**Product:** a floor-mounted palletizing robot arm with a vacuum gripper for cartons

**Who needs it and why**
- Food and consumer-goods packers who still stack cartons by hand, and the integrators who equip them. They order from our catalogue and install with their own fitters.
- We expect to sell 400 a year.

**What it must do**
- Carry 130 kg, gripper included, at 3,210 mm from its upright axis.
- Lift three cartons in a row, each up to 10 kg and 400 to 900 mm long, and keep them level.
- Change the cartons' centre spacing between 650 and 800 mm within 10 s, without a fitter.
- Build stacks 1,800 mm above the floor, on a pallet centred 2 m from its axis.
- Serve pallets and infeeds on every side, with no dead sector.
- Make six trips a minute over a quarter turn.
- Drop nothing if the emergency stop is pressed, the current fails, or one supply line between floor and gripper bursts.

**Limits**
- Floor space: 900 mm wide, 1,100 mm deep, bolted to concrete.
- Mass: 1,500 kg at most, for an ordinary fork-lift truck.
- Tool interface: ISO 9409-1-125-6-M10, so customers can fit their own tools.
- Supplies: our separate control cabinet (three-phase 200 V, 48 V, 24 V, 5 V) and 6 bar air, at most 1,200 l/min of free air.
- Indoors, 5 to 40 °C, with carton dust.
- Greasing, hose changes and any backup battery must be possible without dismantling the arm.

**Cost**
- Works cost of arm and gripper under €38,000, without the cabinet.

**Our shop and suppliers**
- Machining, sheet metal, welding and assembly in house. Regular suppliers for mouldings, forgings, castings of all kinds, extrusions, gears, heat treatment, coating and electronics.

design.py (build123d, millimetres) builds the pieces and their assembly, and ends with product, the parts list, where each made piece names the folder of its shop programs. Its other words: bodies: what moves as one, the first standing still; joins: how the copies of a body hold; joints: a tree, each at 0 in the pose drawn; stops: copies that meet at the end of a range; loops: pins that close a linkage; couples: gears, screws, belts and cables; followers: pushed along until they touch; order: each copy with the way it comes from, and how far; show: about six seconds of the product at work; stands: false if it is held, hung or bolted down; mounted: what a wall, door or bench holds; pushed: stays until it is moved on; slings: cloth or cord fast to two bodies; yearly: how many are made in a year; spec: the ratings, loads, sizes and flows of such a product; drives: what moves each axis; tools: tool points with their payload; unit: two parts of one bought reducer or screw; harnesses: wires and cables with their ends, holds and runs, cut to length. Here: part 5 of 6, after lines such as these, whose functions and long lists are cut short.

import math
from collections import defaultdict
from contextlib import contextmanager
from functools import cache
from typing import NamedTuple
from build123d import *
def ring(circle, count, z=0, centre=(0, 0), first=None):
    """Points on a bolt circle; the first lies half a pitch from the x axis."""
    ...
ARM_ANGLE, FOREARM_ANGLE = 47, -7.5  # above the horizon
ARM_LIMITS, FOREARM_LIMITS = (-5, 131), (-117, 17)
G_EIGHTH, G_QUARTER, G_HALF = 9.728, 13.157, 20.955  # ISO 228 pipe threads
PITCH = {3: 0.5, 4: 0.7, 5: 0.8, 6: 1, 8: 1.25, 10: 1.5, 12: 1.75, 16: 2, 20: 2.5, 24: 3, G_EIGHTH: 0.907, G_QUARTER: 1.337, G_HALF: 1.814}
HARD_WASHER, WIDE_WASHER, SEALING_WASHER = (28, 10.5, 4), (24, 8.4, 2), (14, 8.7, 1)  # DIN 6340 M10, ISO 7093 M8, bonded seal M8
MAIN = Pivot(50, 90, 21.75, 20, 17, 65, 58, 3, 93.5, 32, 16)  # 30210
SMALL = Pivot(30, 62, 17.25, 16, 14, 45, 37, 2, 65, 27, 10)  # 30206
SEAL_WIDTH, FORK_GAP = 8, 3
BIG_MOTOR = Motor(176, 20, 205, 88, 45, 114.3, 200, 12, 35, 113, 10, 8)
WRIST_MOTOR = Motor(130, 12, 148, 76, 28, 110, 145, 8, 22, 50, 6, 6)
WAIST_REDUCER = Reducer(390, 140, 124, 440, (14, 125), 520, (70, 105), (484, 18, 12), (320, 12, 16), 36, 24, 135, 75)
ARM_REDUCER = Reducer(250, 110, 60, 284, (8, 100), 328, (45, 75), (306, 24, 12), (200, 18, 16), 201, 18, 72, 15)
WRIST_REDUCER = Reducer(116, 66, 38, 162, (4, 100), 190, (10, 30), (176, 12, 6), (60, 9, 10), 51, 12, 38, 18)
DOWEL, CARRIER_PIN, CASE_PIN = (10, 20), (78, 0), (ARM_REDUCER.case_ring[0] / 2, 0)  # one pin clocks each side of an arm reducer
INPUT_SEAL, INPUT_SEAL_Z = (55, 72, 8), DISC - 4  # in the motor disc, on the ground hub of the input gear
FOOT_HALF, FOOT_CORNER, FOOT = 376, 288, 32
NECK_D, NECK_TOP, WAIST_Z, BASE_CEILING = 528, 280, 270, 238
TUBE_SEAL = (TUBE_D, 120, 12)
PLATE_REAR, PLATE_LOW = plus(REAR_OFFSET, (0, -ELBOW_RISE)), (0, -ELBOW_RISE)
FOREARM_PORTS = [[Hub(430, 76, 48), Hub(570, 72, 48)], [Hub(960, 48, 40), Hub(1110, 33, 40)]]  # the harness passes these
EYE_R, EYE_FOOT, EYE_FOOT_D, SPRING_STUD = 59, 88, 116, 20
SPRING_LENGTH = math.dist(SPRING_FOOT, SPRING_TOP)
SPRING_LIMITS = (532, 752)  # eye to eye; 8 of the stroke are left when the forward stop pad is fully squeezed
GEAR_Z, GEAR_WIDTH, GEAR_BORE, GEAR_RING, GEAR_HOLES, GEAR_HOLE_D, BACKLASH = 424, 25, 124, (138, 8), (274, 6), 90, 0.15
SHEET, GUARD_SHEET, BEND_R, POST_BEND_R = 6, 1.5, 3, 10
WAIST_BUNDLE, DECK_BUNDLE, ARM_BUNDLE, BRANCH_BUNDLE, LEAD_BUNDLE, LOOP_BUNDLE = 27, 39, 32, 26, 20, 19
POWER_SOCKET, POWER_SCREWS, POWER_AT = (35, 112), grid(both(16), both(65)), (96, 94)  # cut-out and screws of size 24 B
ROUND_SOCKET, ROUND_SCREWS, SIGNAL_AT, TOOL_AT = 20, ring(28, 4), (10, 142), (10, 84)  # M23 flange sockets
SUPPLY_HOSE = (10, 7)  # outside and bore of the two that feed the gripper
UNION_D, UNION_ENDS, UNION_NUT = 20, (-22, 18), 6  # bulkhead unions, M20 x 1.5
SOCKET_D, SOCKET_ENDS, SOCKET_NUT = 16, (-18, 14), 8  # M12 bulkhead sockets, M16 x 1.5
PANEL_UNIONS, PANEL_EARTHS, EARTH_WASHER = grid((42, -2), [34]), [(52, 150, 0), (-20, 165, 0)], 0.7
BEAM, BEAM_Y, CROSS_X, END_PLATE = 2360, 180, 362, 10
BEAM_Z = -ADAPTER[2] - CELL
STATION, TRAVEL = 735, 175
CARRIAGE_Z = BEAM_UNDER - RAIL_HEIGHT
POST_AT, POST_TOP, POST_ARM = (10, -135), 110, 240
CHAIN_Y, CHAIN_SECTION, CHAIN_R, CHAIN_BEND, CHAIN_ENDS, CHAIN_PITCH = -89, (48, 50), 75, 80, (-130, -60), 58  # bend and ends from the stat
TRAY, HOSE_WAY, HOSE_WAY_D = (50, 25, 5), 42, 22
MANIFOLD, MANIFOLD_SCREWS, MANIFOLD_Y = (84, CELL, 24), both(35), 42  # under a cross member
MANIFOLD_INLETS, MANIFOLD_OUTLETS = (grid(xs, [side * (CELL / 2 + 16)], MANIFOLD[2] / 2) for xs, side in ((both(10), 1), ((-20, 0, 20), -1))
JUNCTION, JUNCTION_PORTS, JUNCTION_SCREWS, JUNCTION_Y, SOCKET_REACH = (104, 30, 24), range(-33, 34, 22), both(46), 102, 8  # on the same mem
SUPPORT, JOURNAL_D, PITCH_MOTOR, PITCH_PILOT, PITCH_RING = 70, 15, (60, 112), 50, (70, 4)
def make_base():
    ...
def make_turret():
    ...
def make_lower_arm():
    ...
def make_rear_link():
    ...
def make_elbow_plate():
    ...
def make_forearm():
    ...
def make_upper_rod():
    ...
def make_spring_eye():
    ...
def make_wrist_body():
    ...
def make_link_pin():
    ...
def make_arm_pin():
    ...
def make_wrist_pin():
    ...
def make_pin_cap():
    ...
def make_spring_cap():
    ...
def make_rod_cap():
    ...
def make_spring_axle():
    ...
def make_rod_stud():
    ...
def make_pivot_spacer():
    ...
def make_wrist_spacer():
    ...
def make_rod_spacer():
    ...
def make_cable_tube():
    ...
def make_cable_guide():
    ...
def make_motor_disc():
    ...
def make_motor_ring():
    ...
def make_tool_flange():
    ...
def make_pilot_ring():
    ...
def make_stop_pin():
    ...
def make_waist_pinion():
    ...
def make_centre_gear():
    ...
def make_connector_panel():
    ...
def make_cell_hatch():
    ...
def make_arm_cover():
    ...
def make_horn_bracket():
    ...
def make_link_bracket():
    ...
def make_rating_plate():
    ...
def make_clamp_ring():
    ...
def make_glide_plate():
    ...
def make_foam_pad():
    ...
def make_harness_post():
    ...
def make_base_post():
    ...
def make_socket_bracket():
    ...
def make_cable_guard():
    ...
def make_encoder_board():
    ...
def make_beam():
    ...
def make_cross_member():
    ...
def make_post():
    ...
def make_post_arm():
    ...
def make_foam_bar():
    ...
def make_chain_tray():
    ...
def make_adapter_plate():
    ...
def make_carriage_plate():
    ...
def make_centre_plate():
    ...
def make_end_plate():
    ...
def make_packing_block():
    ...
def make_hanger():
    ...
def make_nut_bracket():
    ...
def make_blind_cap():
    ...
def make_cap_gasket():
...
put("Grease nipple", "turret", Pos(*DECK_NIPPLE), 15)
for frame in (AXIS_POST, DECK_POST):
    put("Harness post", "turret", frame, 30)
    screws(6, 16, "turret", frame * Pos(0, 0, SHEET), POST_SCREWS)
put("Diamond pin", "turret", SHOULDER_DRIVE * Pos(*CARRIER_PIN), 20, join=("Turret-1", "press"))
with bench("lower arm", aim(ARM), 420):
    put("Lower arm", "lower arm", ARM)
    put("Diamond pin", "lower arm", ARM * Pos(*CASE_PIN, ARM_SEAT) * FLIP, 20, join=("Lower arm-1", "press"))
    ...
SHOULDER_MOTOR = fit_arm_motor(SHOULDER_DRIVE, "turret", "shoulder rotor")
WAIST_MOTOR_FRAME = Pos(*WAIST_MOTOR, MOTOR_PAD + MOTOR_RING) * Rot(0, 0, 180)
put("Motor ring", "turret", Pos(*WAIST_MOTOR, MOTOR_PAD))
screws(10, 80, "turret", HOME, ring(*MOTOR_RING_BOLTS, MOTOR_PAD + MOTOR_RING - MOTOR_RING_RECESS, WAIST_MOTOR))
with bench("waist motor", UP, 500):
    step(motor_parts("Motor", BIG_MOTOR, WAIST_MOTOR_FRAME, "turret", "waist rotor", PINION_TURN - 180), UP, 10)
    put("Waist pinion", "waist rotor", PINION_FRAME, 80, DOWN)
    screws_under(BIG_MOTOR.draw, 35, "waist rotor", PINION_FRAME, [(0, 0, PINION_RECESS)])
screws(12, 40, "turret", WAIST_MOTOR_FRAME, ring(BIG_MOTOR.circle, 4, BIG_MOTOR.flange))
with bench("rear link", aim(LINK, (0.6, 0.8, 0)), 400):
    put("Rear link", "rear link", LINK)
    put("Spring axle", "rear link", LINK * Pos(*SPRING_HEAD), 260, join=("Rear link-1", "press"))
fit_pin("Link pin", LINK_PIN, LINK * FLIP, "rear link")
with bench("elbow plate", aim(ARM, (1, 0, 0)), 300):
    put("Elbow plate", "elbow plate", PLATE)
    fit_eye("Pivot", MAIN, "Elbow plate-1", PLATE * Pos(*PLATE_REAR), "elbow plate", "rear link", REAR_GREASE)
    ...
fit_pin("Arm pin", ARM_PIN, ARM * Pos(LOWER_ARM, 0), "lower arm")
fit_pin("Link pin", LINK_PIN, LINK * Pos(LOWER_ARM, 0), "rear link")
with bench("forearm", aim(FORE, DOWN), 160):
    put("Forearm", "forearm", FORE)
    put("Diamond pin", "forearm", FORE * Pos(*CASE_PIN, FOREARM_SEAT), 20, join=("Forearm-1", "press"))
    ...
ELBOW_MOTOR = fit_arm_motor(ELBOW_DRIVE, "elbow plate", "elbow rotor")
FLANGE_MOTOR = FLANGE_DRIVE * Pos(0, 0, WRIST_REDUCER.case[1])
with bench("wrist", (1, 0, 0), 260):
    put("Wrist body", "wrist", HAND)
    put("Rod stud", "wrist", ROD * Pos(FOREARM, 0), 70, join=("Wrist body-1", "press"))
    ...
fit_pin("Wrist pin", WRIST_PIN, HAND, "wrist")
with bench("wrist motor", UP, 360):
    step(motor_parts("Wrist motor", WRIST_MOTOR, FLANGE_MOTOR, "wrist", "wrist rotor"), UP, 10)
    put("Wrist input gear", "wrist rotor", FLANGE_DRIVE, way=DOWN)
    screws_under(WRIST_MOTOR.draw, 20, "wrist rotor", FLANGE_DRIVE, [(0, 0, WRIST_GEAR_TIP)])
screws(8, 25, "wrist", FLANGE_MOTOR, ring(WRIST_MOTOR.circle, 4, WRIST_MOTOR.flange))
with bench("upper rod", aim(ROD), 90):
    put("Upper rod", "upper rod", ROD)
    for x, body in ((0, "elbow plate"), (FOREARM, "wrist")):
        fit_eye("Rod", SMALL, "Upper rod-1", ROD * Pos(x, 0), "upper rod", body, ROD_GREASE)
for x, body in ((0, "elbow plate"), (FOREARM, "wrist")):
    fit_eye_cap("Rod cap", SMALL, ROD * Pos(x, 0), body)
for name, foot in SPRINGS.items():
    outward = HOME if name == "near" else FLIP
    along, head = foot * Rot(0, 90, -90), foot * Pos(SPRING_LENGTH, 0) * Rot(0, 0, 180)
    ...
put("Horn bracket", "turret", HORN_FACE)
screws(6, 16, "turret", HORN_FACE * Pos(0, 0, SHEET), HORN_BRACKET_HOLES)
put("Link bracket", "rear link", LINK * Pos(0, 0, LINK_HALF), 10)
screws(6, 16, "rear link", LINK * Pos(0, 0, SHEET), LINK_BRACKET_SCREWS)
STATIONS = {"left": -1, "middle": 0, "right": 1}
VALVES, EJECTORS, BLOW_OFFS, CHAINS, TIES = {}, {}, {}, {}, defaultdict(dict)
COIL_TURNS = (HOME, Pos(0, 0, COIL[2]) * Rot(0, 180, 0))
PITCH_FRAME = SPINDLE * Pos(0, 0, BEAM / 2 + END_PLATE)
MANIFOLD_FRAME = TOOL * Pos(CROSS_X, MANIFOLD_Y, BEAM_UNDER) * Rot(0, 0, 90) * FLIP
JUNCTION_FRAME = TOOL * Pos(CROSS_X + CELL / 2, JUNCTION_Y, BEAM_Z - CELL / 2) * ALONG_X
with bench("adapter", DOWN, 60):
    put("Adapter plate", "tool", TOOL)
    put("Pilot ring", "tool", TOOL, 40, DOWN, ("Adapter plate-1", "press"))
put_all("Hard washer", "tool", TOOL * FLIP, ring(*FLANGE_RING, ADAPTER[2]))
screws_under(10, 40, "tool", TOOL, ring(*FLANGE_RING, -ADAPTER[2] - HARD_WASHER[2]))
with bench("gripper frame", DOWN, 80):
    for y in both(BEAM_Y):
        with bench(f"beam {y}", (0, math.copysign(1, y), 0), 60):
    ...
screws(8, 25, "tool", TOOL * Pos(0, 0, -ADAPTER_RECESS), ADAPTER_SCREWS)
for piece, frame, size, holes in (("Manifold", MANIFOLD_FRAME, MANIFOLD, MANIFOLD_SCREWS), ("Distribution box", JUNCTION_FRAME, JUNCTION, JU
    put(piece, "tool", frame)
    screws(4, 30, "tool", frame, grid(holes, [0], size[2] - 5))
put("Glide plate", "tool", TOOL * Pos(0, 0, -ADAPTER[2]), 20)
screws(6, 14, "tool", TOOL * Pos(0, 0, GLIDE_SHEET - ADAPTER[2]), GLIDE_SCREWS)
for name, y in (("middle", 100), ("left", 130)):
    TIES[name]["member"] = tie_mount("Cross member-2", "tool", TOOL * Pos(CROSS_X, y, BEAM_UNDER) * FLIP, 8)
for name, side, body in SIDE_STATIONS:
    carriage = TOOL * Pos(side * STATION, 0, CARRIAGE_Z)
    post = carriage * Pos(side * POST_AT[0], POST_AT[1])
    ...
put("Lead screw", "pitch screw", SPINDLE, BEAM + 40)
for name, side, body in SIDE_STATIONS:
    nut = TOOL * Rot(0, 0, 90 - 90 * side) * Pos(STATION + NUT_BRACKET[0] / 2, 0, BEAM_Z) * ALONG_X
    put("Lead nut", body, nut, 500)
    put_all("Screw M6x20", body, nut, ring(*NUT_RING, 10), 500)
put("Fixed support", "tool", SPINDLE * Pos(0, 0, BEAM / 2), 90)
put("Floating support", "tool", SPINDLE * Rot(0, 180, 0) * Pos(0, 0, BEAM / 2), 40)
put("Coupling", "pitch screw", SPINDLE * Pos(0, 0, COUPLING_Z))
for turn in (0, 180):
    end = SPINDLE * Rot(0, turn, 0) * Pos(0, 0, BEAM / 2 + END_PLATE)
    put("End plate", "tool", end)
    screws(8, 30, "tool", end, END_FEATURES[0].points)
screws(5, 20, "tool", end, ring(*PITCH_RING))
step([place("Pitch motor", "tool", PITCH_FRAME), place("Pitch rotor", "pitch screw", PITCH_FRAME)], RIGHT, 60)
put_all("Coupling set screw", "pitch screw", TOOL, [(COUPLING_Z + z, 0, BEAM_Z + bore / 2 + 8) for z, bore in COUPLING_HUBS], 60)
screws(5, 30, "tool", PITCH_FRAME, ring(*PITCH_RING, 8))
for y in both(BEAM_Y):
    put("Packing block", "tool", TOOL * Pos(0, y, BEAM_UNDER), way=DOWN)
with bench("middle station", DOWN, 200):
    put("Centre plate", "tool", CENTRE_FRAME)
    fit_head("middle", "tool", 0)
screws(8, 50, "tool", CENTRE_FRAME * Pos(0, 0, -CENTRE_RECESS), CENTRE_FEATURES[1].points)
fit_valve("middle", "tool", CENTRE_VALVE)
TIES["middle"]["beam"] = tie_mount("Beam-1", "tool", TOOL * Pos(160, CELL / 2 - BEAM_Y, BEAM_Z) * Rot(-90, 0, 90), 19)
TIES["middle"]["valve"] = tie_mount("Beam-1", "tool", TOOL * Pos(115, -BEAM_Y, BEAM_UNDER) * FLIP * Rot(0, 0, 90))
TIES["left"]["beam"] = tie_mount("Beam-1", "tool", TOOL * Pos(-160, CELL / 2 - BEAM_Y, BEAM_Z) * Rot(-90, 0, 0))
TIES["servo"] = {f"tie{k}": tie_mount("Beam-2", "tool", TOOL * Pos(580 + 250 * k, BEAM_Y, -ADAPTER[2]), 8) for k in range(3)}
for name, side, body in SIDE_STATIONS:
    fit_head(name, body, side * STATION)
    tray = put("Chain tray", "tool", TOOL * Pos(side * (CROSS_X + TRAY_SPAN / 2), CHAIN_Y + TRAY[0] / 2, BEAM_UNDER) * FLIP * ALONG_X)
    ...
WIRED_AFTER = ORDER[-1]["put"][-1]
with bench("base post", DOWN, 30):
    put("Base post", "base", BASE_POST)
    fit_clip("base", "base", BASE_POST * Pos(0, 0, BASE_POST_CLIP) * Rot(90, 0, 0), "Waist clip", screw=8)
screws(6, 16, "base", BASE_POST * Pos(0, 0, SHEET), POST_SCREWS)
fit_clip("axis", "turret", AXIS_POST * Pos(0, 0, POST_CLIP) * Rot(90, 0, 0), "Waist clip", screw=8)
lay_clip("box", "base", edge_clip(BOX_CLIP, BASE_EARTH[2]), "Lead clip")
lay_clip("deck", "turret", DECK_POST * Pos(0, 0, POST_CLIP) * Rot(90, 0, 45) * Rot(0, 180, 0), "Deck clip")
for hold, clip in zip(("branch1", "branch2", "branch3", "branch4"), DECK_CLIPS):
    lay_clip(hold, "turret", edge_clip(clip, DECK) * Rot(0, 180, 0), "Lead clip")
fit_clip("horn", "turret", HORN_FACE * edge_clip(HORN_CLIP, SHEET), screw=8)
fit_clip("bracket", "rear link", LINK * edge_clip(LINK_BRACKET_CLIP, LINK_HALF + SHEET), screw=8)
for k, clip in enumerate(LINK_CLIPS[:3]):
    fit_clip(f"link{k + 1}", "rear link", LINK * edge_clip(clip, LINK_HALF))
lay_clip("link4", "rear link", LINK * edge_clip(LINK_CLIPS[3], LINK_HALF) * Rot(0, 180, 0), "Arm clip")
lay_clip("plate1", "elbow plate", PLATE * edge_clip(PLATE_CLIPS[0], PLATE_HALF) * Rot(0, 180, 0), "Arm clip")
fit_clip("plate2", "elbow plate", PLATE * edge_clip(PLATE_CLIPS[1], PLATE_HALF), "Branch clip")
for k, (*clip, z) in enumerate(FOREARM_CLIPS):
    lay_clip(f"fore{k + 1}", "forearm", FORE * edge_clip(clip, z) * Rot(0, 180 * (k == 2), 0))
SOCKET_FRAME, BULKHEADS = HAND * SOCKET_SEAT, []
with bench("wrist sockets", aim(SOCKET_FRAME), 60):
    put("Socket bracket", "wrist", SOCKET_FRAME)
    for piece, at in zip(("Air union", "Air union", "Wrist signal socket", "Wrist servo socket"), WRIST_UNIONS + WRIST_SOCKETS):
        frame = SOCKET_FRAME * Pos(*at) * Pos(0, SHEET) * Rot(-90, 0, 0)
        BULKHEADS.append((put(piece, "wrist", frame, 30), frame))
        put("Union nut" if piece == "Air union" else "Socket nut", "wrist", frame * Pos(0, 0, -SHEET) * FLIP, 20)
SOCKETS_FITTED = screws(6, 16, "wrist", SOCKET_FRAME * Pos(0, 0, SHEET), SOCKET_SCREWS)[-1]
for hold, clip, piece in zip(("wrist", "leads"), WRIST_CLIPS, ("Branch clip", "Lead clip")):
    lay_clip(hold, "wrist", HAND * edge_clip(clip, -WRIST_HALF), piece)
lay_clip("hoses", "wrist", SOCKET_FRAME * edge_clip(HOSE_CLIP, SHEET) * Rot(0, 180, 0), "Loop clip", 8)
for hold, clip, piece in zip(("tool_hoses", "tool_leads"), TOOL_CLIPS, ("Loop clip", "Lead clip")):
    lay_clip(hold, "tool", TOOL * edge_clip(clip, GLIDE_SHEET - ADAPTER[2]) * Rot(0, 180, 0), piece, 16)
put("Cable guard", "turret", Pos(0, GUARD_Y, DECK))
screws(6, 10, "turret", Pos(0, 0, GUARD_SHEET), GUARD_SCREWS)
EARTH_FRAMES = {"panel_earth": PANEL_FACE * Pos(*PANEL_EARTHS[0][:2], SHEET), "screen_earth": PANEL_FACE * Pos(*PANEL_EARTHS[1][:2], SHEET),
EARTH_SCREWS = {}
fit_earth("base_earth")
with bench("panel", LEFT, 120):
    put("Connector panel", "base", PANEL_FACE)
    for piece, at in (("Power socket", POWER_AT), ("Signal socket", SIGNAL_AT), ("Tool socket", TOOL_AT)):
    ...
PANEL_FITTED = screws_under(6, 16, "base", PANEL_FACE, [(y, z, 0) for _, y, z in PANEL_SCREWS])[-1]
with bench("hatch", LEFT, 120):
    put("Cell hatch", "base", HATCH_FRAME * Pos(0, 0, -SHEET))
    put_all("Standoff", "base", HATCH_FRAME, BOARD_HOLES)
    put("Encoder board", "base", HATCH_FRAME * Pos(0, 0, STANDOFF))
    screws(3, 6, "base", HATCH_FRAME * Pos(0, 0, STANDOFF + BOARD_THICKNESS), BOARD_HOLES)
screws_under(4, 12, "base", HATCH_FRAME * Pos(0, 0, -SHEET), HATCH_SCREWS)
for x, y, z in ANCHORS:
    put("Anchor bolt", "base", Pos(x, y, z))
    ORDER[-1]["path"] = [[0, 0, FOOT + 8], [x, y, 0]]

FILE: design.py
# The controller stands in a cabinet of its own, and its cables plug into X1, X2 and X3 on the base.
#   rail         source                             feeds
#   3 x 200 V    four servo amplifiers, through X1  waist, shoulder, elbow (17 A over a cycle, 70 A peak), wrist (7 A, 30 A peak)
#   24 V 4 A     four brake relays, through X1      one brake in each motor, by two more cores of its cable
#   5 V 2 A      encoder interface, through X2      encoder board, and from it one screened cable to each encoder (0.52 A in all)
#   3.6 V        cell on the encoder board          turn counters of the encoders
#   24 V 2 A     I/O card, through X3               six valve coils (outputs) and three vacuum switches (inputs), by the distribution box
#   48 V 5 A     gripper supply, through X3         pitch servo, which has its own driver on CAN
#   air, 6 bar   two unions on the panel            by the wrist's unions the manifold, and from it three valves, each for an ejector and its blow-off
# Each rail is fused in the cabinet: 20 A a large amplifier (4 mm2), 10 A the wrist's (1.5 mm2), 2 A a brake, 1 A, 1.25 A and 6 A. The amplifiers trip on
# overload, and on the motor's temperature, which its encoder reports. The cell feeds through a diode and 100 ohms, and is changed at the hatch with X2 plugged in.
# The motor cables' screens go to the earth core and to the plug's shell. The encoders' screens meet on the board, and go on to X2 and to an earth screw of the panel.
# Through the waist the power and I/O lines are loose fine-stranded single cores, which wind round each other; their jackets and screens begin on the turret.
# They hang unsleeved along 630 mm of the axis, with the thin data cables and the hoses: 285 degrees a metre at either end of the range.
# The tool's lines end in two unions and two sockets on the wrist. Each inlet of the manifold has a non-return valve, so one hose holds the load if the other bursts.
# The stop buttons on cabinet and pendant open the contactors of the 200 V and 48 V rails and drop the brakes; the vacuum stays on.
ENCODER_AXES = ("waist", "shoulder", "elbow", "wrist")
ENCODER_HEADERS, TRUNK_HEADER = [(-3, y) for y in (-26, -8, 10, 28)], (-3, -48)
CORE_COLOURS = ("brown", "blue", "white", "green", "yellow", "grey", "pink", "red", "black", "violet", "orange")
IO_NETS = ["+24V", "0V", *(f"{job}_{name.upper()}" for name in STATIONS for job in ("SUCK", "BLOW", "HELD"))]
SERVO_CORES = [("+48V", 1, 1, "brown", 5), ("48V_RETURN", 3, 3, "blue", 5), ("CAN_H", 2, 2, "white", 0.05), ("CAN_L", 4, 4, "black", 0.05)]  # M12, T-coded
M23_PINS = {"U": 1, "PE": 2, "W": 3, "V": 4, "BRAKE": "A", "BRAKE_RETURN": "B"}  # servo socket, 3 + PE + 4
M17_PINS = {"U": 1, "V": 2, "W": 3, "BRAKE": 4, "BRAKE_RETURN": 5, "PE": "PE"}  # 6 + PE
M8_COLOURS = {1: "brown", 3: "blue", 4: "black"}  # IEC 61076-2-104: supply, 0 V, signal
HOSE_HOLDS, LEAD_HOLDS = ("hoses", "tool_hoses"), ("leads", "tool_leads")


def encoder_nets(axis):
    return ["+5V", "GND", "VBAT", "SCREEN", f"{axis.upper()}_DATA_P", f"{axis.upper()}_DATA_N"]


TRUNK_NETS = ["+5V", "GND", *(net for axis in ENCODER_AXES for net in encoder_nets(axis)[-2:]), "SCREEN"]


def socket(on, by, frame, mouth, way, **more):
    return {"on": on, "by": by, "at": spot(frame, *mouth), "out": aim(frame, way), **more}


def led(frame, *points):
    return [spot(frame, *point) for point in points]


def covered(cover, *via):
    return {"via": list(via), "cover": cover}


def hose(start, end, d=8, bore=None):
    return {"kind": f"blue PU hose {d}x{bore or d - 2}", "d": d, "from": start, "to": end}


def cable(kind, d, start, end, cores):
    return {"kind": kind, "d": d, "from": start, "to": end, "cores": [[net, str(first), str(second), *rest] for net, first, second, *rest in cores]}


def signals(kind, d, start, end, nets, amps):
    return cable(kind, d, start, end, [(net, k + 1, k + 1, *(("screen", 0) if net == "SCREEN" else (CORE_COLOURS[k], amps))) for k, net in enumerate(nets)])


def sensor_lead(d, end, first, pins, amps):
    """From a port of the distribution box, where its pins begin at first, to an M8 plug."""
    return cable(f"{len(pins)}x0.25 chain cable", d, "lead", end, [(net, first + k, pin, M8_COLOURS[pin], amps) for k, (pin, net) in enumerate(pins.items())])


def motor_cores(k, axis):
    """Net, pin of X1, pin at the motor, section, colour and current of each core."""
    section, amps, pins = (1.5, 7, M17_PINS) if axis == "wrist" else (4, 17, M23_PINS)
    cores = [("U", section, "brown", amps), ("V", section, "black", amps), ("W", section, "grey", amps), ("PE", section, "green-yellow", 0), ("BRAKE", 0.5, "white", 1), ("BRAKE_RETURN", 0.5, "blue", 1)]
    return [(net if net == "PE" else f"{axis.upper()}_{net}", len(cores) * k + n + 1, pins[net], *rest) for n, (net, *rest) in enumerate(cores)]


def motor_cable(k, axis):
    cores = motor_cores(k, axis)
    return cable(f"6x{cores[0][3]} screened torsion robot cable PTFE 600 V", 11 if axis == "wrist" else 13.5, "jackets", f"{axis}_power",
                 [*((net, first, second, f"{colour} {section} mm2", amps) for net, first, second, section, colour, amps in cores), (*cores[3][:2], "shell", "screen", 0)])


def loose_cores(k, axis):
    return [[net, f"x1.{pin}", f"jackets.{pin}", f"{section} mm2 {colour} flex PTFE 600 V", amps] for net, pin, _, section, colour, amps in motor_cores(k, axis)]


def panel_end(by, at, drawn, **more):
    return socket("Connector panel-1", by, PANEL_FACE, (*at, SHEET + 12), UP, drawn=drawn, **more)


def earth_end(end, way):
    return {end: socket(EARTH_SCREWS[end], "ring M6", EARTH_FRAMES[end], (0, 0, EARTH_WASHER), way)}


def air_port(mouth):
    return socket("Manifold-1", "fitting", MANIFOLD_FRAME, mouth, (0, math.copysign(1, mouth[1]), 0))


def signal_port(k, by):
    return socket("Distribution box-1", by, JUNCTION_FRAME, (JUNCTION_PORTS[k], 0, JUNCTION[2] + SOCKET_REACH), UP, keyed="numbered sleeves")


def wrist_ends(way):
    """The unions and sockets on the wrist, from the arm's side (down) or the tool's (up)."""
    ends = {f"wrist_air{k + 1}": socket(union, "fitting", frame, (0, 0, UNION_ENDS[way == UP]), way) for k, (union, frame) in enumerate(BULKHEADS[:2])}
    for name, by, (piece, frame) in zip(("wrist_io", "wrist_servo"), ("M12 12", "M12 power 4"), BULKHEADS[2:]):
        mouth = (0, 0, SOCKET_ENDS[way == UP])
        ends[name] = socket(piece, by, frame, mouth, way) if way == UP else socket("Socket bracket-1", by, frame, mouth, way, drawn=piece, fitted_in_place=True)
    return ends


def arm_harness():
    ends = {"x1": panel_end("heavy-duty 30", POWER_AT, "Power socket-1", amps=40, mm2=6), "x3": panel_end("M23 17", TOOL_AT, "Tool socket-1")}
    ends |= {f"air{k + 1}": socket(BASE_UNIONS[k], "fitting", PANEL_FACE, (*at[:2], 18), UP, after=PANEL_FITTED) for k, at in enumerate(PANEL_UNIONS)}
    ends |= earth_end("panel_earth", (0, -1, 0)) | earth_end("base_earth", (0, 1, 0))
    motors = zip(ENCODER_AXES, (WAIST_MOTOR_FRAME, SHOULDER_MOTOR, ELBOW_MOTOR, FLANGE_MOTOR), (2, 1, 3, 1))
    for k, (axis, frame, copy) in enumerate(motors):
        small = axis == "wrist"
        power, encoder = motor_sockets(WRIST_MOTOR if small else BIG_MOTOR)
        ends[f"{axis}_header"] = {"board": "Encoder board-1", "ref": f"J{k + 1}", "keyed": "numbered sleeves"}
        ends[f"{axis}_power"] = socket("Wrist motor housing-1", "M17 7", frame, *power[:2]) if small else socket(f"Motor housing-{copy}", "M23 8", frame, *power[:2])
        ends[f"{axis}_encoder"] = socket("Wrist motor housing-1" if small else f"Motor encoder-{copy}", "M12 8", frame, *encoder[:2])
    ends |= wrist_ends(DOWN) | {"jackets": {"by": "strip", "body": "turret", "at": [-135, 18, 745], "along": [-0.7, 0.15, -0.7]}}
    return {
        "name": "Arm",
        "after": WIRED_AFTER,
        "ends": ends,
        "holds": {hold: clip for hold, clip in CLIPS.items() if hold not in HOSE_HOLDS + LEAD_HOLDS} | {"fork": {"at": [-340, -70, 95], "along": RIGHT}},
        "runs": [
            covered("ties", "x1", 260, "box", 262, "base"), covered("ties", "x3", 260, "box"), ["air1", 388, "base"], ["air2", 385, "base"],
            ["panel_earth", 190, "x1"], ["base_earth", 240, "x1"],
            *([f"{axis}_header", 260, "fork"] for axis in ENCODER_AXES), covered("ties", "fork", 240, "base"),
            ["base", 890, [-40, 30, 45], [40, 20, 70], [15, 0, 150], [0, 0, 240], [0, 0, 490], "axis"], covered("sleeve", "axis", 190, [-20, 8, 760], [-70, 10, 778], "jackets", 171, "deck"),
            covered("sleeve", "deck", 420, [-310, 20, 560], [-335, -80, 515], [-295, -165, 497], "branch1", 355, [-100, -160, 495], [-30, -95, 495], "branch2", 162, "branch3"),
            ["branch3", 370, [295, -275, 550], [295, -345, 660], "waist_power"], ["branch3", 405, [270, -250, 560], [235, -246, 750], "waist_encoder"],
            covered("sleeve", "deck", 460, [-305, 110, 560], [-240, 235, 520], "branch4"), ["branch4", 265, "shoulder_power"], ["branch4", 405, "shoulder_encoder"],
            covered("spiral", "deck", 440, [-305, 30, 565], [-335, -45, 545], [-315, -112, 600], "horn", 760, [-330, -40, 800], [-310, 110, 910], [-310, -30, 1050], "link1", 195, "bracket", 162, "link2", 320, "link3", 370, "link4",
                    520, *led(PLATE, (PLATE_REAR[0] - 15, 35, 115)), "plate1", 180, "plate2"),
            ["plate1", 250, "elbow_power"], ["plate1", 325, "elbow_encoder"],
            covered("spiral", "plate2", 740, *led(PLATE, (-115, 275, -70), (-120, 220, -260), (-50, 100, -300)), "fore1"),
            covered("sleeve", "fore1", 212, "fore2", 485, *led(FORE, (420, 76, -168), (520, 76, -125), (640, 84, -65)), "fore3", 455, *led(FORE, (920, 66, -56), (1040, 42, -88), (1130, 46, -116)), "fore4", 470, "wrist"),
            ["wrist", 430, *led(HAND, (250, 0, -165), (290, -25, -225), (235, -20, -245)), "wrist_power"], ["wrist", 420, *led(HAND, (250, 5, -155), (270, 75, -185), (215, 97, -215)), "wrist_encoder"],
            *(["wrist", length, *led(HAND, (135, 50, z), (140, 115, z)), end] for end, length, z in (("wrist_air1", 240, -144), ("wrist_air2", 255, -180))),
            *(covered("sleeve", "wrist", length, *led(HAND, (150, 30, z), (160, 80, z)), end) for end, length, z in (("wrist_io", 190, -144), ("wrist_servo", 210, -180))),
        ],
        "wires": [*(["PE", f"x1.{pin}", f"{end}.1", "6 mm2 green-yellow"] for pin, end in ((29, "panel_earth"), (30, "base_earth"))),
                  *(wire for k, axis in enumerate(ENCODER_AXES) for wire in loose_cores(k, axis)),
                  *([net, f"x3.{pin}", f"wrist_servo.{pin}", f"1 mm2 {colour} flex", amps] for net, pin, _, colour, amps in SERVO_CORES[:2]),
                  *([net, f"x3.{k + 5}", f"wrist_io.{k + 1}", f"0.25 mm2 {CORE_COLOURS[k]} flex", 0.9 if k < 2 else 0.13] for k, net in enumerate(IO_NETS))],
        "cables": [
            *(motor_cable(k, axis) for k, axis in enumerate(ENCODER_AXES)),
            *(signals("6x0.25 screened twisted-pair torsion robot cable", 5.6, f"{axis}_header", f"{axis}_encoder", encoder_nets(axis), 0.13) for axis in ENCODER_AXES),
            cable("2x0.34 screened twisted-pair torsion robot cable", 5, "x3", "wrist_servo", SERVO_CORES[2:]), *(hose(f"air{k}", f"wrist_air{k}", *SUPPLY_HOSE) for k in (1, 2)),
        ],
    }


def tool_harnesses():
    """The gripper's own lines, from the wrist's sockets on. Their two loops are long enough to lie once round the wrist, either way."""
    ends = {name: end | {"after": SOCKETS_FITTED} for name, end in wrist_ends(UP).items()}
    ends |= {"tool_air1": air_port(MANIFOLD_INLETS[0]), "tool_air2": air_port(MANIFOLD_INLETS[1]), "tool_io": signal_port(3, "M12 12"),
             "servo": socket("Pitch motor-1", "M12 power 4", PITCH_FRAME, (PITCH_MOTOR[0] / 2 + SOCKET_REACH, 0, 30), RIGHT)}
    hoses = {
        "name": "Tool hoses",
        "holds": {hold: CLIPS[hold] for hold in HOSE_HOLDS},
        "runs": [["wrist_air1", 108, "hoses"], ["wrist_air2", 125, "hoses"],
                 ["hoses", 1250, *led(TOOL, (210, 150, 350), (330, 290, 230), (210, 300, 140), (130, 160, 50), (220, 60, 10)), "tool_hoses"],
                 *(["tool_hoses", 240, *led(TOOL, (455, MANIFOLD_Y + x, BEAM_Z)), f"tool_air{k + 1}"] for k, (x, _, _) in enumerate(MANIFOLD_INLETS))],
        "cables": [hose(f"wrist_air{k}", f"tool_air{k}", *SUPPLY_HOSE) for k in (1, 2)],
    }
    leads = {
        "name": "Tool leads",
        "holds": {hold: CLIPS[hold] for hold in LEAD_HOLDS} | TIES["servo"],
        "runs": [*([end, length, *led(HAND, (335, 60, z), (290, 28, z), (225, 15, -128)), "leads"] for end, length, z in (("wrist_io", 310, -128), ("wrist_servo", 330, -142))),
                 covered("conduit 14", "leads", 1210, *led(TOOL, (190, 115, 190), (280, -60, 160), (170, -140, 50), (95, 10, 20), (220, 105, 5)), "tool_leads"),
                 ["tool_leads", 285, *led(TOOL, (470, 125, 8), (522, 135, -35)), "tool_io"], ["tool_leads", 235, "tie0", 253, "tie1", 253, "tie2", 270, "servo"]],
        "cables": [signals("11x0.14 torsion robot cable", 5.8, "wrist_io", "tool_io", IO_NETS, 0.9), cable("4x0.75 screened twisted-pair torsion robot cable", 6.6, "wrist_servo", "servo", SERVO_CORES)],
    }
    return [lines | {"after": WIRED_AFTER, "ends": {name: end for name, end in ends.items() if ("air" in name) == (lines is hoses)}} for lines in (hoses, leads)]


def station_harness(name, port):
    """Air and signals from the manifold and the distribution box to a station's valve, and on to its ejector."""
    side, (valve_frame, valve, coils), (pump_frame, pump, lid), (elbow_frame, elbow) = STATIONS[name], VALVES[name], EJECTORS[name], BLOW_OFFS[name]
    here = TOOL * Pos(side * STATION, 0)
    ends = {"air": air_port(MANIFOLD_OUTLETS[port]), "lead": signal_port(port, "M12 8"), "supply": socket(valve, "fitting", valve_frame, VALVE_SUPPLY, (0, 1, 0)),
            "ejector": socket(lid, "fitting", pump_frame, EJECTOR_AIR, (0, 1, 0)), "switch": socket(pump, "M8 3", pump_frame, SWITCH_SOCKET, (0, 1, 0)),
            "blow_off": socket(elbow, "fitting", elbow_frame, BLOW_MOUTH, RIGHT)}
    for job, coil, turn, mouth in zip(("suck", "blow"), coils, COIL_TURNS, VALVE_OUTLETS):
        ends[f"{job}_coil"] = socket(coil, "M8 3", valve_frame * turn, COIL_SOCKET, (0, 1, 0), keyed="numbered sleeves")
        ends[f"{job}_port"] = socket(valve, "fitting", valve_frame, mouth, DOWN)
    runs = [["bar", 165, "ejector"], ["bar", 105, "switch"], ["bar", 415, *led(here, (70, -300, -160), (112, -380, -135), (112, -470, -160), (80, -512, -195)), "blow_off"]]
    if side <= 0:
        runs.append(["lead", 185, *led(TOOL, (500, JUNCTION_Y + JUNCTION_PORTS[port], -98)), "member"])
    if side:
        def over(*points):
            return led(here, *((side * x, y, z) for x, y, z in points))

        outer, inner = ("suck", "blow")[::side]
        if side > 0:
            runs += [["air", 400, *led(TOOL, (275, -20, -95), (290, -80, -30), (CROSS_X, CHAIN_Y, -6)), "foot"], ["lead", 350, *led(TOOL, (495, 65, -45), (460, 15, -15), (410, -40, -40), (415, -80, -75)), "foot"]]
        else:
            under_screw = led(TOOL, (110, 0, CARRIAGE_Z + 15))
            runs += [["air", 565, *under_screw, "beam"], ["member", 630, *under_screw, "beam"], covered("ties", "beam", 385, *led(TOOL, (-CROSS_X, CHAIN_Y, -6)), "foot")]
        runs += [{"via": ["foot", 840, "head"], "chain": True},
                 ["head", 280, *over((-215, -65, 95), (-190, -15, 120), (-125, -35, 123)), "supply"], ["head", 140, *over((-205, -70, 90), (-200, -45, 115)), f"{inner}_coil"],
                 ["head", 290, *over((-205, -70, 95), (-175, -30, 125), (-55, -45, 125)), f"{outer}_coil"], ["head", 285, *over((-200, -100, 60), (-175, -135, 48), (-45, -135, 45)), "post"],
                 [f"{outer}_port", 165, "post"], [f"{inner}_port", 145, "post"],
                 covered("sleeve", "post", 270, *over((-HOSE_WAY, POST_AT[1], CARRIAGE_Z + 15), (-HOSE_WAY, POST_AT[1], CARRIAGE_Z - 15)), "bar")]
    else:
        runs += [["air", 350, "valve"], ["member", 420, "valve"], ["valve", 175, *led(TOOL, (140, -275, -115)), "blow_coil"], ["valve", 255, *led(TOOL, (180, -285, -120)), "supply"],
                 ["valve", 340, *led(TOOL, (160, -275, -135), (290, -285, -135)), "suck_coil"], ["valve", 290, *led(TOOL, (90, -230, -140), (65, -190, -160), (20, -175, -170)), "bar"],
                 *([port, 215, *led(TOOL, (205, -140, 5)), "beam"] for port in ("suck_port", "blow_port")), covered("sleeve", "beam", 305, *led(TOOL, (125, -140, -150), (30, -155, -172)), "bar")]
    job = name.upper()
    return {"name": f"{name} station", "ends": ends, "holds": TIES[name], "runs": runs, "cables": [
        hose("air", "supply"), hose("suck_port", "ejector"), hose("blow_port", "blow_off", 6),
        sensor_lead(3.6, "suck_coil", 1, {4: f"SUCK_{job}", 3: "0V"}, 0.13), sensor_lead(3.6, "blow_coil", 3, {4: f"BLOW_{job}", 3: "0V"}, 0.13),
        sensor_lead(4, "switch", 5, {1: "+24V", 3: "0V", 4: f"HELD_{job}"}, 0.04)]}


HARNESSES = [
    arm_harness(),
    *tool_harnesses(),
    {"name": "Encoder trunk", "after": WIRED_AFTER,
     "ends": {"x2": panel_end("M23 12", SIGNAL_AT, "Signal socket-1"), "trunk": {"board": "Encoder board-1", "ref": "J5"}} | earth_end("screen_earth", (0, -1, 0)),
     "runs": [["x2", 320, "trunk"], ["screen_earth", 200, "trunk"]], "wires": [["SCREEN", f"trunk.{len(TRUNK_NETS) + 1}", "screen_earth.1", "AWG22 black"]],
     "cables": [signals("10x0.25 screened twisted-pair cable", 7, "x2", "trunk", TRUNK_NETS, 0.52)]},
    *(station_harness(name, port) for port, name in enumerate(("right", "middle", "left"))),
]

def copies(piece, shape):
    return [frame * shape for frame in PLACES[piece]]


if __name__ == "__main__":
    assembly = Compound(children=[
        *copies("Base", make_base()),  # Base
        *copies("Rating plate", make_rating_plate()),  # Rating plate
        *copies("Drain plug", make_drain_plug()),  # Drain plug
        *copies("Stop pin", make_stop_pin()),  # Stop pin
        *copies("Stop axle", make_stop_axle()),  # Stop axle
        *copies("Waist buffer", make_waist_buffer()),  # Waist buffer
        *copies("Turret", make_turret()),  # Turret
        *copies("Tube seal", make_lip_seal(*TUBE_SEAL)),  # Tube seal
        *copies("Waist reducer carrier", make_reducer_carrier(WAIST_REDUCER)),  # Waist reducer carrier
        *copies("Waist reducer case", make_reducer_case(WAIST_REDUCER)),  # Waist reducer case
        *copies("Waist reducer seal", make_reducer_seal(WAIST_REDUCER)),  # Waist reducer seal
        *copies("Waist main bearing", make_reducer_bearing(WAIST_REDUCER)),  # Waist main bearing
        *copies("Waist cycloid disc", make_reducer_disc(WAIST_REDUCER)),  # Waist cycloid disc
        *copies("Waist crankshaft", make_reducer_crank(WAIST_REDUCER)),  # Waist crankshaft
        *copies("Waist input gear", make_input_gear(WAIST_REDUCER)),  # Waist input gear
        *copies("Centre gear", make_centre_gear()),  # Centre gear
        *copies("Gear bearing inner ring", make_gear_bearing(-1)),  # Gear bearing inner ring
        *copies("Gear bearing outer ring", make_gear_bearing(1)),  # Gear bearing outer ring
        *copies("Pivot circlip", make_circlip(MAIN)),  # Pivot circlip
        *copies("Pivot bearing cup", make_bearing_cup(MAIN)),  # Pivot bearing cup
        *copies("Pivot bearing cone", make_bearing_cone(MAIN)),  # Pivot bearing cone
        *copies("Pivot seal", make_eye_seal(MAIN)),  # Pivot seal
        *copies("Pivot spacer", make_pivot_spacer()),  # Pivot spacer
        *copies("Spring axle", make_spring_axle()),  # Spring axle
        *copies("Cable tube", make_cable_tube()),  # Cable tube
        *copies("Cable guide", make_cable_guide()),  # Cable guide
        *copies("Grease nipple", make_grease_nipple()),  # Grease nipple
        *copies("Branch clip", make_clip(BRANCH_BUNDLE)),  # Branch clip
        *copies("Lower arm", make_lower_arm()),  # Lower arm
        *copies("Arm reducer carrier", make_reducer_carrier(ARM_REDUCER)),  # Arm reducer carrier
        *copies("Arm reducer case", make_reducer_case(ARM_REDUCER)),  # Arm reducer case
        *copies("Arm reducer seal", make_reducer_seal(ARM_REDUCER)),  # Arm reducer seal
        *copies("Arm main bearing", make_reducer_bearing(ARM_REDUCER)),  # Arm main bearing
        *copies("Arm cycloid disc", make_reducer_disc(ARM_REDUCER)),  # Arm cycloid disc
        *copies("Arm crankshaft", make_reducer_crank(ARM_REDUCER)),  # Arm crankshaft
        *copies("Stop pad", make_stop_pad()),  # Stop pad
        *copies("Arm cover", make_arm_cover()),  # Arm cover
        *copies("Clamp ring", make_clamp_ring()),  # Clamp ring
        *copies("Input seal", make_lip_seal(*INPUT_SEAL)),  # Input seal
        *copies("Gallery plug", make_gallery_plug()),  # Gallery plug
        *copies("Sealing washer", make_washer(SEALING_WASHER)),  # Sealing washer
        *copies("Hard washer", make_washer(HARD_WASHER)),  # Hard washer
        *copies("Motor disc", make_motor_disc()),  # Motor disc
        *copies("Motor rotor", make_motor_rotor(BIG_MOTOR)),  # Motor rotor
        *copies("Motor housing", make_motor_housing(BIG_MOTOR)),  # Motor housing
        *copies("Motor winding", make_motor_winding(BIG_MOTOR)),  # Motor winding
        *copies("Motor brake", make_motor_brake(BIG_MOTOR)),  # Motor brake
        *copies("Motor encoder", make_motor_encoder(BIG_MOTOR)),  # Motor encoder
        *copies("Motor bearing", make_motor_bearing(BIG_MOTOR)),  # Motor bearing
        *copies("Arm input gear", make_input_gear(ARM_REDUCER)),  # Arm input gear
        *copies("Motor ring", make_motor_ring()),  # Motor ring
        *copies("Waist pinion", make_waist_pinion()),  # Waist pinion
        *copies("Rear link", make_rear_link()),  # Rear link
        *copies("Link pin", make_link_pin()),  # Link pin
        *copies("Pin cap", make_pin_cap()),  # Pin cap
        *copies("Elbow plate", make_elbow_plate()),  # Elbow plate
        *copies("Rod stud", make_rod_stud()),  # Rod stud
        *copies("Arm pin", make_arm_pin()),  # Arm pin
        *copies("Forearm", make_forearm()),  # Forearm
        *copies("Rear edge trim", make_edge_trim(FOREARM_PORTS[0])),  # Rear edge trim
        *copies("Front edge trim", make_edge_trim(FOREARM_PORTS[1])),  # Front edge trim
        *copies("Wrist spacer", make_wrist_spacer()),  # Wrist spacer
        *copies("Wrist body", make_wrist_body()),  # Wrist body
        *copies("Wrist reducer carrier", make_reducer_carrier(WRIST_REDUCER)),  # Wrist reducer carrier
        *copies("Wrist reducer case", make_reducer_case(WRIST_REDUCER)),  # Wrist reducer case
        *copies("Wrist reducer seal", make_reducer_seal(WRIST_REDUCER)),  # Wrist reducer seal
        *copies("Wrist main bearing", make_reducer_bearing(WRIST_REDUCER)),  # Wrist main bearing
        *copies("Wrist cycloid disc", make_reducer_disc(WRIST_REDUCER)),  # Wrist cycloid disc
        *copies("Wrist crankshaft", make_reducer_crank(WRIST_REDUCER)),  # Wrist crankshaft
        *copies("Tool flange", make_tool_flange()),  # Tool flange
        *copies("Dowel", make_dowel(*DOWEL)),  # Dowel
        *copies("Diamond pin", make_diamond_pin()),  # Diamond pin
        *copies("Wrist pin", make_wrist_pin()),  # Wrist pin
        *copies("Wrist motor rotor", make_motor_rotor(WRIST_MOTOR)),  # Wrist motor rotor
        *copies("Wrist motor housing", make_motor_housing(WRIST_MOTOR)),  # Wrist motor housing
        *copies("Wrist motor winding", make_motor_winding(WRIST_MOTOR)),  # Wrist motor winding
        *copies("Wrist motor brake", make_motor_brake(WRIST_MOTOR)),  # Wrist motor brake
        *copies("Wrist motor encoder", make_motor_encoder(WRIST_MOTOR)),  # Wrist motor encoder
        *copies("Wrist motor bearing", make_motor_bearing(WRIST_MOTOR)),  # Wrist motor bearing
        *copies("Wrist input gear", make_input_gear(WRIST_REDUCER)),  # Wrist input gear
        *copies("Upper rod", make_upper_rod()),  # Upper rod
        *copies("Rod circlip", make_circlip(SMALL)),  # Rod circlip
        *copies("Rod bearing cup", make_bearing_cup(SMALL)),  # Rod bearing cup
        *copies("Rod bearing cone", make_bearing_cone(SMALL)),  # Rod bearing cone
        *copies("Rod seal", make_eye_seal(SMALL)),  # Rod seal
        *copies("Rod spacer", make_rod_spacer()),  # Rod spacer
        *copies("Rod cap", make_rod_cap()),  # Rod cap
        *copies("Gas spring cylinder", make_gas_cylinder()),  # Gas spring cylinder
        *copies("Gas spring plunger", make_gas_plunger()),  # Gas spring plunger
        *copies("Bellows", make_bellows()),  # Bellows
        *copies("Bellows band", make_bellows_band()),  # Bellows band
        *copies("Spring eye", make_spring_eye()),  # Spring eye
        *copies("Spring cap", make_spring_cap()),  # Spring cap
        *copies("Harness post", make_harness_post()),  # Harness post
        *copies("Base post", make_base_post()),  # Base post
        *copies("Waist clip", make_clip(WAIST_BUNDLE)),  # Waist clip
        *copies("Deck clip", make_clip(DECK_BUNDLE)),  # Deck clip
        *copies("Horn bracket", make_horn_bracket()),  # Horn bracket
        *copies("Arm clip", make_clip(ARM_BUNDLE)),  # Arm clip
        *copies("Lead clip", make_clip(LEAD_BUNDLE)),  # Lead clip
        *copies("Loop clip", make_clip(LOOP_BUNDLE)),  # Loop clip
        *copies("Link bracket", make_link_bracket()),  # Link bracket
        *copies("Tie mount", make_tie_mount()),  # Tie mount
        *copies("Cable guard", make_cable_guard()),  # Cable guard
        *copies("Pilot ring", make_pilot_ring()),  # Pilot ring
        *copies("Adapter plate", make_adapter_plate()),  # Adapter plate
        *copies("Beam", make_beam()),  # Beam
        *copies("Slot nut M8", make_slot_nut(8)),  # Slot nut M8
        *copies("Slot nut M4", make_slot_nut(4)),  # Slot nut M4
        *copies("Nut strip", make_nut_strip()),  # Nut strip
        *copies("Cross member", make_cross_member()),  # Cross member
        *copies("Steady bush", make_steady_bush()),  # Steady bush
        *copies("Manifold", make_manifold()),  # Manifold
        *copies("Glide plate", make_glide_plate()),  # Glide plate
        *copies("Distribution box", make_distribution_box()),  # Distribution box
        *copies("Slot nut M5", make_slot_nut(5)),  # Slot nut M5
        *copies("Wide washer", make_washer(WIDE_WASHER)),  # Wide washer
        *copies("Frame screw", make_screw(8, 55)),  # Frame screw
        *copies("Rail", make_rail()),  # Rail
        *copies("Rail block", make_rail_block()),  # Rail block
        *copies("Rail bumper", make_rail_bumper()),  # Rail bumper
        *copies("Carriage plate", make_carriage_plate()),  # Carriage plate
        *copies("Nut bracket", make_nut_bracket()),  # Nut bracket
        *copies("Post", make_post()),  # Post
        *copies("Lead screw", make_lead_screw()),  # Lead screw
        *copies("Lead nut", make_lead_nut()),  # Lead nut
        *copies("Fixed support", make_screw_support(SUPPORT)),  # Fixed support
        *copies("Floating support", make_screw_support(19)),  # Floating support
        *copies("Coupling", make_coupling()),  # Coupling
        *copies("End plate", make_end_plate()),  # End plate
        *copies("Pitch motor", make_pitch_motor()),  # Pitch motor
        *copies("Pitch rotor", make_pitch_rotor()),  # Pitch rotor
        *copies("Coupling set screw", make_set_screw(5, 8)),  # Coupling set screw
        *copies("Packing block", make_packing_block()),  # Packing block
        *copies("Centre plate", make_centre_plate()),  # Centre plate
        *copies("Foam bar", make_foam_bar()),  # Foam bar
        *copies("Slot nut M6", make_slot_nut(6)),  # Slot nut M6
        *copies("Cap gasket", make_cap_gasket()),  # Cap gasket
        *copies("Gauge cap", make_gauge_cap()),  # Gauge cap
        *copies("Blind cap", make_blind_cap()),  # Blind cap
        *copies("Foam pad", make_foam_pad()),  # Foam pad
        *copies("Gauge", make_gauge()),  # Gauge
        *copies("Blow-off elbow", make_elbow()),  # Blow-off elbow
        *copies("Suction inlet", make_inlet()),  # Suction inlet
        *copies("Ejector", make_ejector()),  # Ejector
        *copies("Ejector lid", make_ejector_lid()),  # Ejector lid
        *copies("Silencer", make_silencer()),  # Silencer
        *copies("Suction hose", make_suction_hose()),  # Suction hose
        *copies("Hanger", make_hanger()),  # Hanger
        *copies("Valve", make_valve()),  # Valve
        *copies("Valve coil", make_valve_coil()),  # Valve coil
        *copies("Chain tray", make_chain_tray()),  # Chain tray
        *copies("Post arm", make_post_arm()),  # Post arm
        *copies("Energy chain", make_energy_chain()),  # Energy chain
        *copies("Chain foot", make_chain_foot()),  # Chain foot
        *copies("Chain head", make_chain_head()),  # Chain head
        *copies("Earth lock washer", make_earth_lock_washer()),  # Earth lock washer
        *copies("Earth screw", make_screw(6, 8)),  # Earth screw
        *copies("Connector panel", make_connector_panel()),  # Connector panel
        *copies("Power socket", make_power_socket()),  # Power socket
        *copies("Signal socket", make_round_socket(12)),  # Signal socket
        *copies("Tool socket", make_round_socket(17)),  # Tool socket
        *copies("Air union", make_air_union()),  # Air union
        *copies("Socket bracket", make_socket_bracket()),  # Socket bracket
        *copies("Wrist signal socket", make_bulkhead_socket(12)),  # Wrist signal socket
        *copies("Wrist servo socket", make_bulkhead_socket(4)),  # Wrist servo socket
        *copies("Union nut", make_bulkhead_nut(UNION_D, UNION_NUT)),  # Union nut
        *copies("Socket nut", make_bulkhead_nut(SOCKET_D, SOCKET_NUT)),  # Socket nut
        *copies("Cell hatch", make_cell_hatch()),  # Cell hatch
        *copies("Standoff", make_standoff()),  # Standoff
        *copies("Encoder board", make_encoder_board()),  # Encoder board
        *copies("Anchor bolt", make_anchor_bolt()),  # Anchor bolt
        *copies("Screw M3x6", make_screw(3, 6)),  # Screw M3x6
        *copies("Screw M3x10", make_screw(3, 10)),  # Screw M3x10
        *copies("Screw M4x10", make_screw(4, 10)),  # Screw M4x10
        *copies("Screw M4x12", make_screw(4, 12)),  # Screw M4x12
        *copies("Screw M4x16", make_screw(4, 16)),  # Screw M4x16
        *copies("Screw M4x30", make_screw(4, 30)),  # Screw M4x30
        *copies("Screw M5x12", make_screw(5, 12)),  # Screw M5x12
        *copies("Screw M5x16", make_screw(5, 16)),  # Screw M5x16
        *copies("Screw M5x20", make_screw(5, 20)),  # Screw M5x20
        *copies("Screw M5x30", make_screw(5, 30)),  # Screw M5x30
        *copies("Screw M6x8", make_screw(6, 8)),  # Screw M6x8
        *copies("Screw M6x10", make_screw(6, 10)),  # Screw M6x10
        *copies("Screw M6x14", make_screw(6, 14)),  # Screw M6x14
        *copies("Screw M6x16", make_screw(6, 16)),  # Screw M6x16
        *copies("Screw M6x20", make_screw(6, 20)),  # Screw M6x20
        *copies("Screw M6x35", make_screw(6, 35)),  # Screw M6x35
        *copies("Screw M6x75", make_screw(6, 75)),  # Screw M6x75
        *copies("Screw M8x12", make_screw(8, 12)),  # Screw M8x12
        *copies("Screw M8x25", make_screw(8, 25)),  # Screw M8x25
        *copies("Screw M8x30", make_screw(8, 30)),  # Screw M8x30
        *copies("Screw M8x35", make_screw(8, 35)),  # Screw M8x35
        *copies("Screw M8x50", make_screw(8, 50)),  # Screw M8x50
        *copies("Screw M8x90", make_screw(8, 90)),  # Screw M8x90
        *copies("Screw M10x25", make_screw(10, 25)),  # Screw M10x25
        *copies("Screw M10x30", make_screw(10, 30)),  # Screw M10x30
        *copies("Screw M10x40", make_screw(10, 40)),  # Screw M10x40
        *copies("Screw M10x80", make_screw(10, 80)),  # Screw M10x80
        *copies("Screw M12x35", make_screw(12, 35)),  # Screw M12x35
        *copies("Screw M12x40", make_screw(12, 40)),  # Screw M12x40
        *copies("Screw M12x55", make_screw(12, 55)),  # Screw M12x55
        *copies("Screw M12x60", make_screw(12, 60)),  # Screw M12x60
        *copies("Screw M16x30", make_screw(16, 30)),  # Screw M16x30
        *copies("Screw M16x50", make_screw(16, 50)),  # Screw M16x50
        *copies("Screw M16x55", make_screw(16, 55)),  # Screw M16x55
    ])


# ================================================================ the product
def made(name, material, finish):
    return {name: {"folder": name.lower().replace(" ", "_"), "material": material, "finish": finish}}


def bought(name, sold_as, finish, grams, material="steel", **more):
    return {name: {"bought": sold_as, "material": material, "finish": finish, "grams": grams, **more}}


def threads(points, d, z0, z1, male=False):
    return [{"male": male, "d": d, "pitch": PITCH[d], "from": [*p[:2], z0], "to": [*p[:2], z1]} for p in points]


def reducer_pieces(kind, reducer, sold_as, grams, **more_threads):
    tapped = {"reducer carrier": threads(ring(*reducer.carrier_ring[:2]), reducer.carrier_ring[2], 0, reducer.carrier_ring[2] + 10)}
    tapped |= {part.replace("_", " "): holes for part, holes in more_threads.items()}
    parts = ("reducer case", "reducer carrier", "main bearing", "cycloid disc", "crankshaft", "input gear")
    return bought(f"{kind} reducer seal", sold_as, "black rubber", reducer.carrier_d // 2, "rubber NBR") | {
        f"{kind} {part}": {"bought": sold_as, "material": "steel", "finish": "ground steel", "grams": mass, "threads": tapped.get(part, [])} for part, mass in zip(parts, grams)}


def motor_pieces(kind, motor, sold_as, grams):
    finishes = {"housing": MOTOR_BLACK, "winding": "copper", "rotor": "ground steel", "brake": "zinc steel", "encoder": MOTOR_BLACK, "bearing": "ground steel"}
    pieces = {f"{kind} {part}": {"bought": sold_as, "material": "steel", "finish": finish, "grams": mass} for (part, finish), mass in zip(finishes.items(), grams)}
    pieces[f"{kind} rotor"]["threads"] = threads([(0, 0)], motor.draw, -motor.shaft, 20 - motor.shaft)
    return pieces


def eye_pieces(kind, size, number, grams):
    bearing = f"tapered roller bearing ISO 355 {number}, matched pair, bore {size.bore}"
    return (bought(f"{kind} bearing cup", bearing, "ground steel", grams[0], "bearing steel 100Cr6") | bought(f"{kind} bearing cone", bearing, "ground steel", grams[1], "bearing steel 100Cr6")
            | bought(f"{kind} circlip", f"internal circlip DIN 472 {size.outside} x {size.clip}", "blackened steel", grams[2], "spring steel")
            | bought(f"{kind} seal", f"rotary shaft seal {size.land} x {size.outside} x {SEAL_WIDTH}, type A, nbr", "black rubber", grams[3], "rubber NBR"))


def hinge(name, on, moves, frame, limits=None, way=DOWN):
    return {"name": name, "type": "hinge", "on": on, "moves": moves, "at": spot(frame), "axis": aim(frame, way)} | ({"range": limits} if limits else {})


def slide(name, on, moves, frame, way, limits):
    return hinge(name, on, moves, frame, limits, way) | {"type": "slide"}


def loop(first, second, frame):
    return {"between": [first, second], "at": spot(frame), "axis": aim(frame)}


def backward(limits):
    return [-limits[1], -limits[0]]


CREAM, MOTOR_BLACK, SILVER, MAGENTA = "#dadbca paint", "#25262b paint", "aluminium", "#d0308a paint"
IRON, LIGHT_ALLOY, SHAFT_STEEL, PROFILE, PLATE_ALLOY, SHEET_STEEL = "ductile iron", "aluminium A356", "alloy steel 42CrMo4", "aluminium 6063-T6", "aluminium 6061-T6", "steel DC01"
PLATE_STEEL = "structural steel S355"
# The A356 castings are treated to T6 before they are machined, which their grade and steps leave unsaid
GAS_SPRING, GEAR_BEARING_UNIT = "nitrogen gas spring 100 x 50, 220 stroke, charged to 40 bar, 8 kN extended, 13 kN compressed", "deep groove ball bearing 6824, 120 x 150 x 16"
GUIDE, LEAD_SCREW = "profile rail and carriage 20, long, 440 long, 21.2 kN", "lead screw Tr20 x 4, right and left hand, with two bronze nuts and bearing supports"
SERVO, EJECTOR_UNIT = "integrated servomotor 60 mm, 48 V 200 W, CANopen", "multi-stage vacuum ejector with silencer, non-return flap and 24 V vacuum switch"
CHAIN_UNIT = "energy chain 40 x 42 inside, R75, with end brackets and threaded insert"
VALVE_UNIT = "pneumatic solenoid valve 2 x 2/2, 24 V DC 3 W, suction normally open, blow-off normally closed, with push-in fittings"
SHOULDER_RANGE, ELBOW_RANGE = ([angle - limits[1], angle - limits[0]] for angle, limits in ((ARM_ANGLE, ARM_LIMITS), (FOREARM_ANGLE, FOREARM_LIMITS)))
UNION_THREAD, UNION_NUT_THREAD, SOCKET_THREAD = ([thread | {"pitch": 1.5} for thread in threads([(0, 0)], d, 0, end, male)]
                                                 for d, end, male in ((UNION_D, UNION_ENDS[0], True), (UNION_D, UNION_NUT, False), (SOCKET_D, SOCKET_ENDS[0], True)))
SPRING_RANGE = [round(length - SPRING_LENGTH, 2) for length in SPRING_LIMITS]
# Tightened to the reducer maker's torque, 18 M16 of this grade hold 28 kN m by friction and 24 M12 hold 30: more than the 24.5 kN m of an emergency stop
REDUCER_SCREWS = [f"Screw {size}" for size in ("M6x35", "M10x30", "M10x40", "M12x55", "M12x60", "M16x50", "M16x55")]

product = {
    "name": "Four-axis palletizing robot with vacuum gripper",
    "yearly": 400,
    "pieces": {
        **made("Base", "cast iron", CREAM), **made("Turret", IRON, CREAM), **made("Lower arm", IRON, CREAM), **made("Spring eye", IRON, CREAM),
        **made("Rear link", LIGHT_ALLOY, CREAM), **made("Elbow plate", LIGHT_ALLOY, CREAM), **made("Forearm", LIGHT_ALLOY, CREAM),
        **made("Upper rod", LIGHT_ALLOY, CREAM), **made("Wrist body", LIGHT_ALLOY, CREAM),
        **made("Link pin", SHAFT_STEEL, CREAM), **made("Arm pin", SHAFT_STEEL, CREAM), **made("Wrist pin", SHAFT_STEEL, CREAM),
        **made("Spring axle", SHAFT_STEEL, CREAM), **made("Rod stud", SHAFT_STEEL, "blackened steel"),
        **made("Pin cap", "steel C45", CREAM), **made("Spring cap", "steel C45", CREAM), **made("Rod cap", "steel C45", CREAM),
        **made("Pivot spacer", "steel C45", "steel"), **made("Wrist spacer", "steel C45", "steel"), **made("Rod spacer", "steel C45", "steel"),
        **made("Cable tube", PLATE_STEEL, "blackened steel"), **made("Tool flange", "steel C45", CREAM), **made("Pilot ring", "steel C45", "blackened steel"), **made("Stop pin", SHAFT_STEEL, "blackened steel"),
        **made("Motor disc", PLATE_ALLOY, "#2c3242 paint"), **made("Motor ring", PLATE_ALLOY, MOTOR_BLACK),
        **made("Waist pinion", "case-hardening steel 16MnCr5", "blackened steel"), **made("Centre gear", SHAFT_STEEL, "blackened steel"), **made("Clamp ring", "wear steel 450 HB", "steel"),
        **made("Connector panel", PLATE_STEEL, MOTOR_BLACK), **made("Cell hatch", PLATE_STEEL, MOTOR_BLACK), **made("Cable guard", SHEET_STEEL, MOTOR_BLACK), **made("Arm cover", SHEET_STEEL, CREAM),
        **made("Horn bracket", PLATE_STEEL, CREAM), **made("Link bracket", PLATE_STEEL, CREAM), **made("Harness post", PLATE_STEEL, CREAM), **made("Base post", PLATE_STEEL, CREAM),
        **made("Socket bracket", PLATE_STEEL, CREAM), **made("Rating plate", "aluminium 5052-H32", SILVER), **made("Glide plate", "aluminium 5052-H32", SILVER), **made("Encoder board", "FR4", "green"),
        **made("Beam", PROFILE, SILVER), **made("Cross member", PROFILE, SILVER), **made("Post", PROFILE, SILVER), **made("Post arm", PROFILE, SILVER),
        **made("Foam bar", PROFILE, SILVER), **made("Chain tray", PROFILE, SILVER),
        **made("Adapter plate", PLATE_ALLOY, SILVER), **made("End plate", PLATE_ALLOY, SILVER), **made("Carriage plate", PLATE_ALLOY, SILVER),
        **made("Centre plate", PLATE_ALLOY, SILVER), **made("Packing block", PLATE_ALLOY, SILVER), **made("Hanger", PLATE_ALLOY, SILVER),
        **made("Nut bracket", PLATE_ALLOY, SILVER), **made("Gauge cap", PLATE_ALLOY, MAGENTA), **made("Blind cap", PLATE_ALLOY, MAGENTA),
        **made("Foam pad", "foam", "black foam"), **made("Cap gasket", "rubber NBR", "black rubber"), **made("Cable guide", "acetal (POM)", "black plastic"),
        **reducer_pieces("Waist", WAIST_REDUCER, "hollow cycloidal reducer, size 500C, ratio 36, 4900 N m", (40000, 47000, 4000, 8500, 2000, 2300),
                         input_gear=threads(ring(*GEAR_RING), 6, GEAR_Z - WAIST_Z, GEAR_Z - WAIST_Z - 12)),
        **reducer_pieces("Arm", ARM_REDUCER, "cycloidal reducer, size 500N, ratio 201, 4900 N m", (14500, 20500, 1600, 6200, 1100, 1100)),
        **reducer_pieces("Wrist", WRIST_REDUCER, "cycloidal reducer with motor flange, size 42N, ratio 51, 412 N m", (6500, 2800, 350, 800, 170, 220),
                         reducer_case=threads(ring(WRIST_MOTOR.circle, 4), 8, WRIST_REDUCER.case[1], WRIST_REDUCER.case[1] - 16)),
        **motor_pieces("Motor", BIG_MOTOR, "AC servomotor 200 V 5 kW, 24 N m to 2000 rpm, 4500 rpm top speed, with shaft oil seal, 24 V brake and absolute encoder", (6500, 8500, 6000, 3500, 400, 280)),
        **motor_pieces("Wrist motor", WRIST_MOTOR, "AC servomotor 200 V 2 kW, 9.5 N m to 2000 rpm, 4500 rpm top speed, with shaft oil seal, 24 V brake and absolute encoder", (2400, 3200, 2000, 1300, 250, 90)),
        **eye_pieces("Pivot", MAIN, 30210, (178, 362, 36, 48)), **eye_pieces("Rod", SMALL, 30206, (80, 150, 12, 24)),
        **bought("Input seal", "rotary shaft seal 55 x 72 x 8, type A, fkm", "black rubber", 28, "rubber FKM"),
        **bought("Tube seal", "rotary shaft seal 100 x 120 x 12, type A, nbr", "black rubber", 90, "rubber NBR"),
        **bought("Gas spring cylinder", GAS_SPRING, MOTOR_BLACK, 8000, threads=threads([(0, 0)], SPRING_STUD, CYLINDER_TOP, CYLINDER_TOP + 20, True)),
        **bought("Gas spring plunger", GAS_SPRING, "chrome", 6000, threads=threads([(0, 0)], SPRING_STUD, EYE_FOOT, EYE_FOOT - 20, True)),
        **bought("Bellows", "rod bellows 122 x 84, CR, with breather holes", "black rubber", 400, "rubber CR"),
        **bought("Bellows band", "band clip 106 x 9, stainless", "stainless steel", 20, "stainless steel 304", flexible=True),
        **bought("Gear bearing inner ring", GEAR_BEARING_UNIT, "ground steel", 290, "bearing steel 100Cr6"), **bought("Gear bearing outer ring", GEAR_BEARING_UNIT, "ground steel", 250, "bearing steel 100Cr6"),
        **bought("Stop pad", "urethane stop pad 50 x 90 x 40, 95 Shore A, with steel bushes", "#d9b877 plastic", 210, "polyurethane"),
        **bought("Waist buffer", "urethane stop block 50 x 68 x 80, bore 38, 95 Shore A", "#d9b877 plastic", 215, "polyurethane"),
        **bought("Rear edge trim", "rubber edge trim for a 10 mm wall, 580 long", "black rubber", 70, "rubber EPDM"),
        **bought("Front edge trim", "rubber edge trim for a 10 mm wall, 550 long", "black rubber", 66, "rubber EPDM"),
        **bought("Drain plug", "taper screw plug DIN906 R1/4, steel, hexagon socket 7", "blackened steel", 8, threads=threads([(0, 0)], G_QUARTER, 0, -10, True)),

        **bought("Gallery plug", "taper screw plug DIN906 R1/8, steel, hexagon socket 5", "blackened steel", 4, threads=threads([(0, 0)], G_EIGHTH, 0, -8, True)),
        **bought("Grease nipple", "grease nipple DIN 71412 A M6", "zinc steel", 3, threads=threads([(0, 0)], 6, 0, -5, True)),
        **bought("Anchor bolt", "hexagon anchor bolt M24", "blackened steel", 250, threads=threads([(0, 0)], 24, 0, -FOOT, True)),
        **{piece: {"bought": f"rubber-lined cable clip {d} x 20, long tab", "material": "steel", "finish": "zinc steel", "grams": d + 12} for piece, d in BUNDLES.items()},
        **bought("Tie mount", "self-adhesive cable tie mount 25 x 25", "black plastic", 2, "PA6"),
        **bought("Power socket", "heavy-duty panel socket size 24 B, two levers, modular insert, 500 V 40 A", "grey paint", 390, "aluminium"),
        **bought("Signal socket", "M23 flange socket, 12-pole, 7 A", "nickel", 55, "brass"), **bought("Tool socket", "M23 flange socket, 17-pole, 7 A", "nickel", 58, "brass"),
        **bought("Air union", "push-in bulkhead union 10 mm, M20 x 1.5", "nickel", 62, "brass", threads=UNION_THREAD),
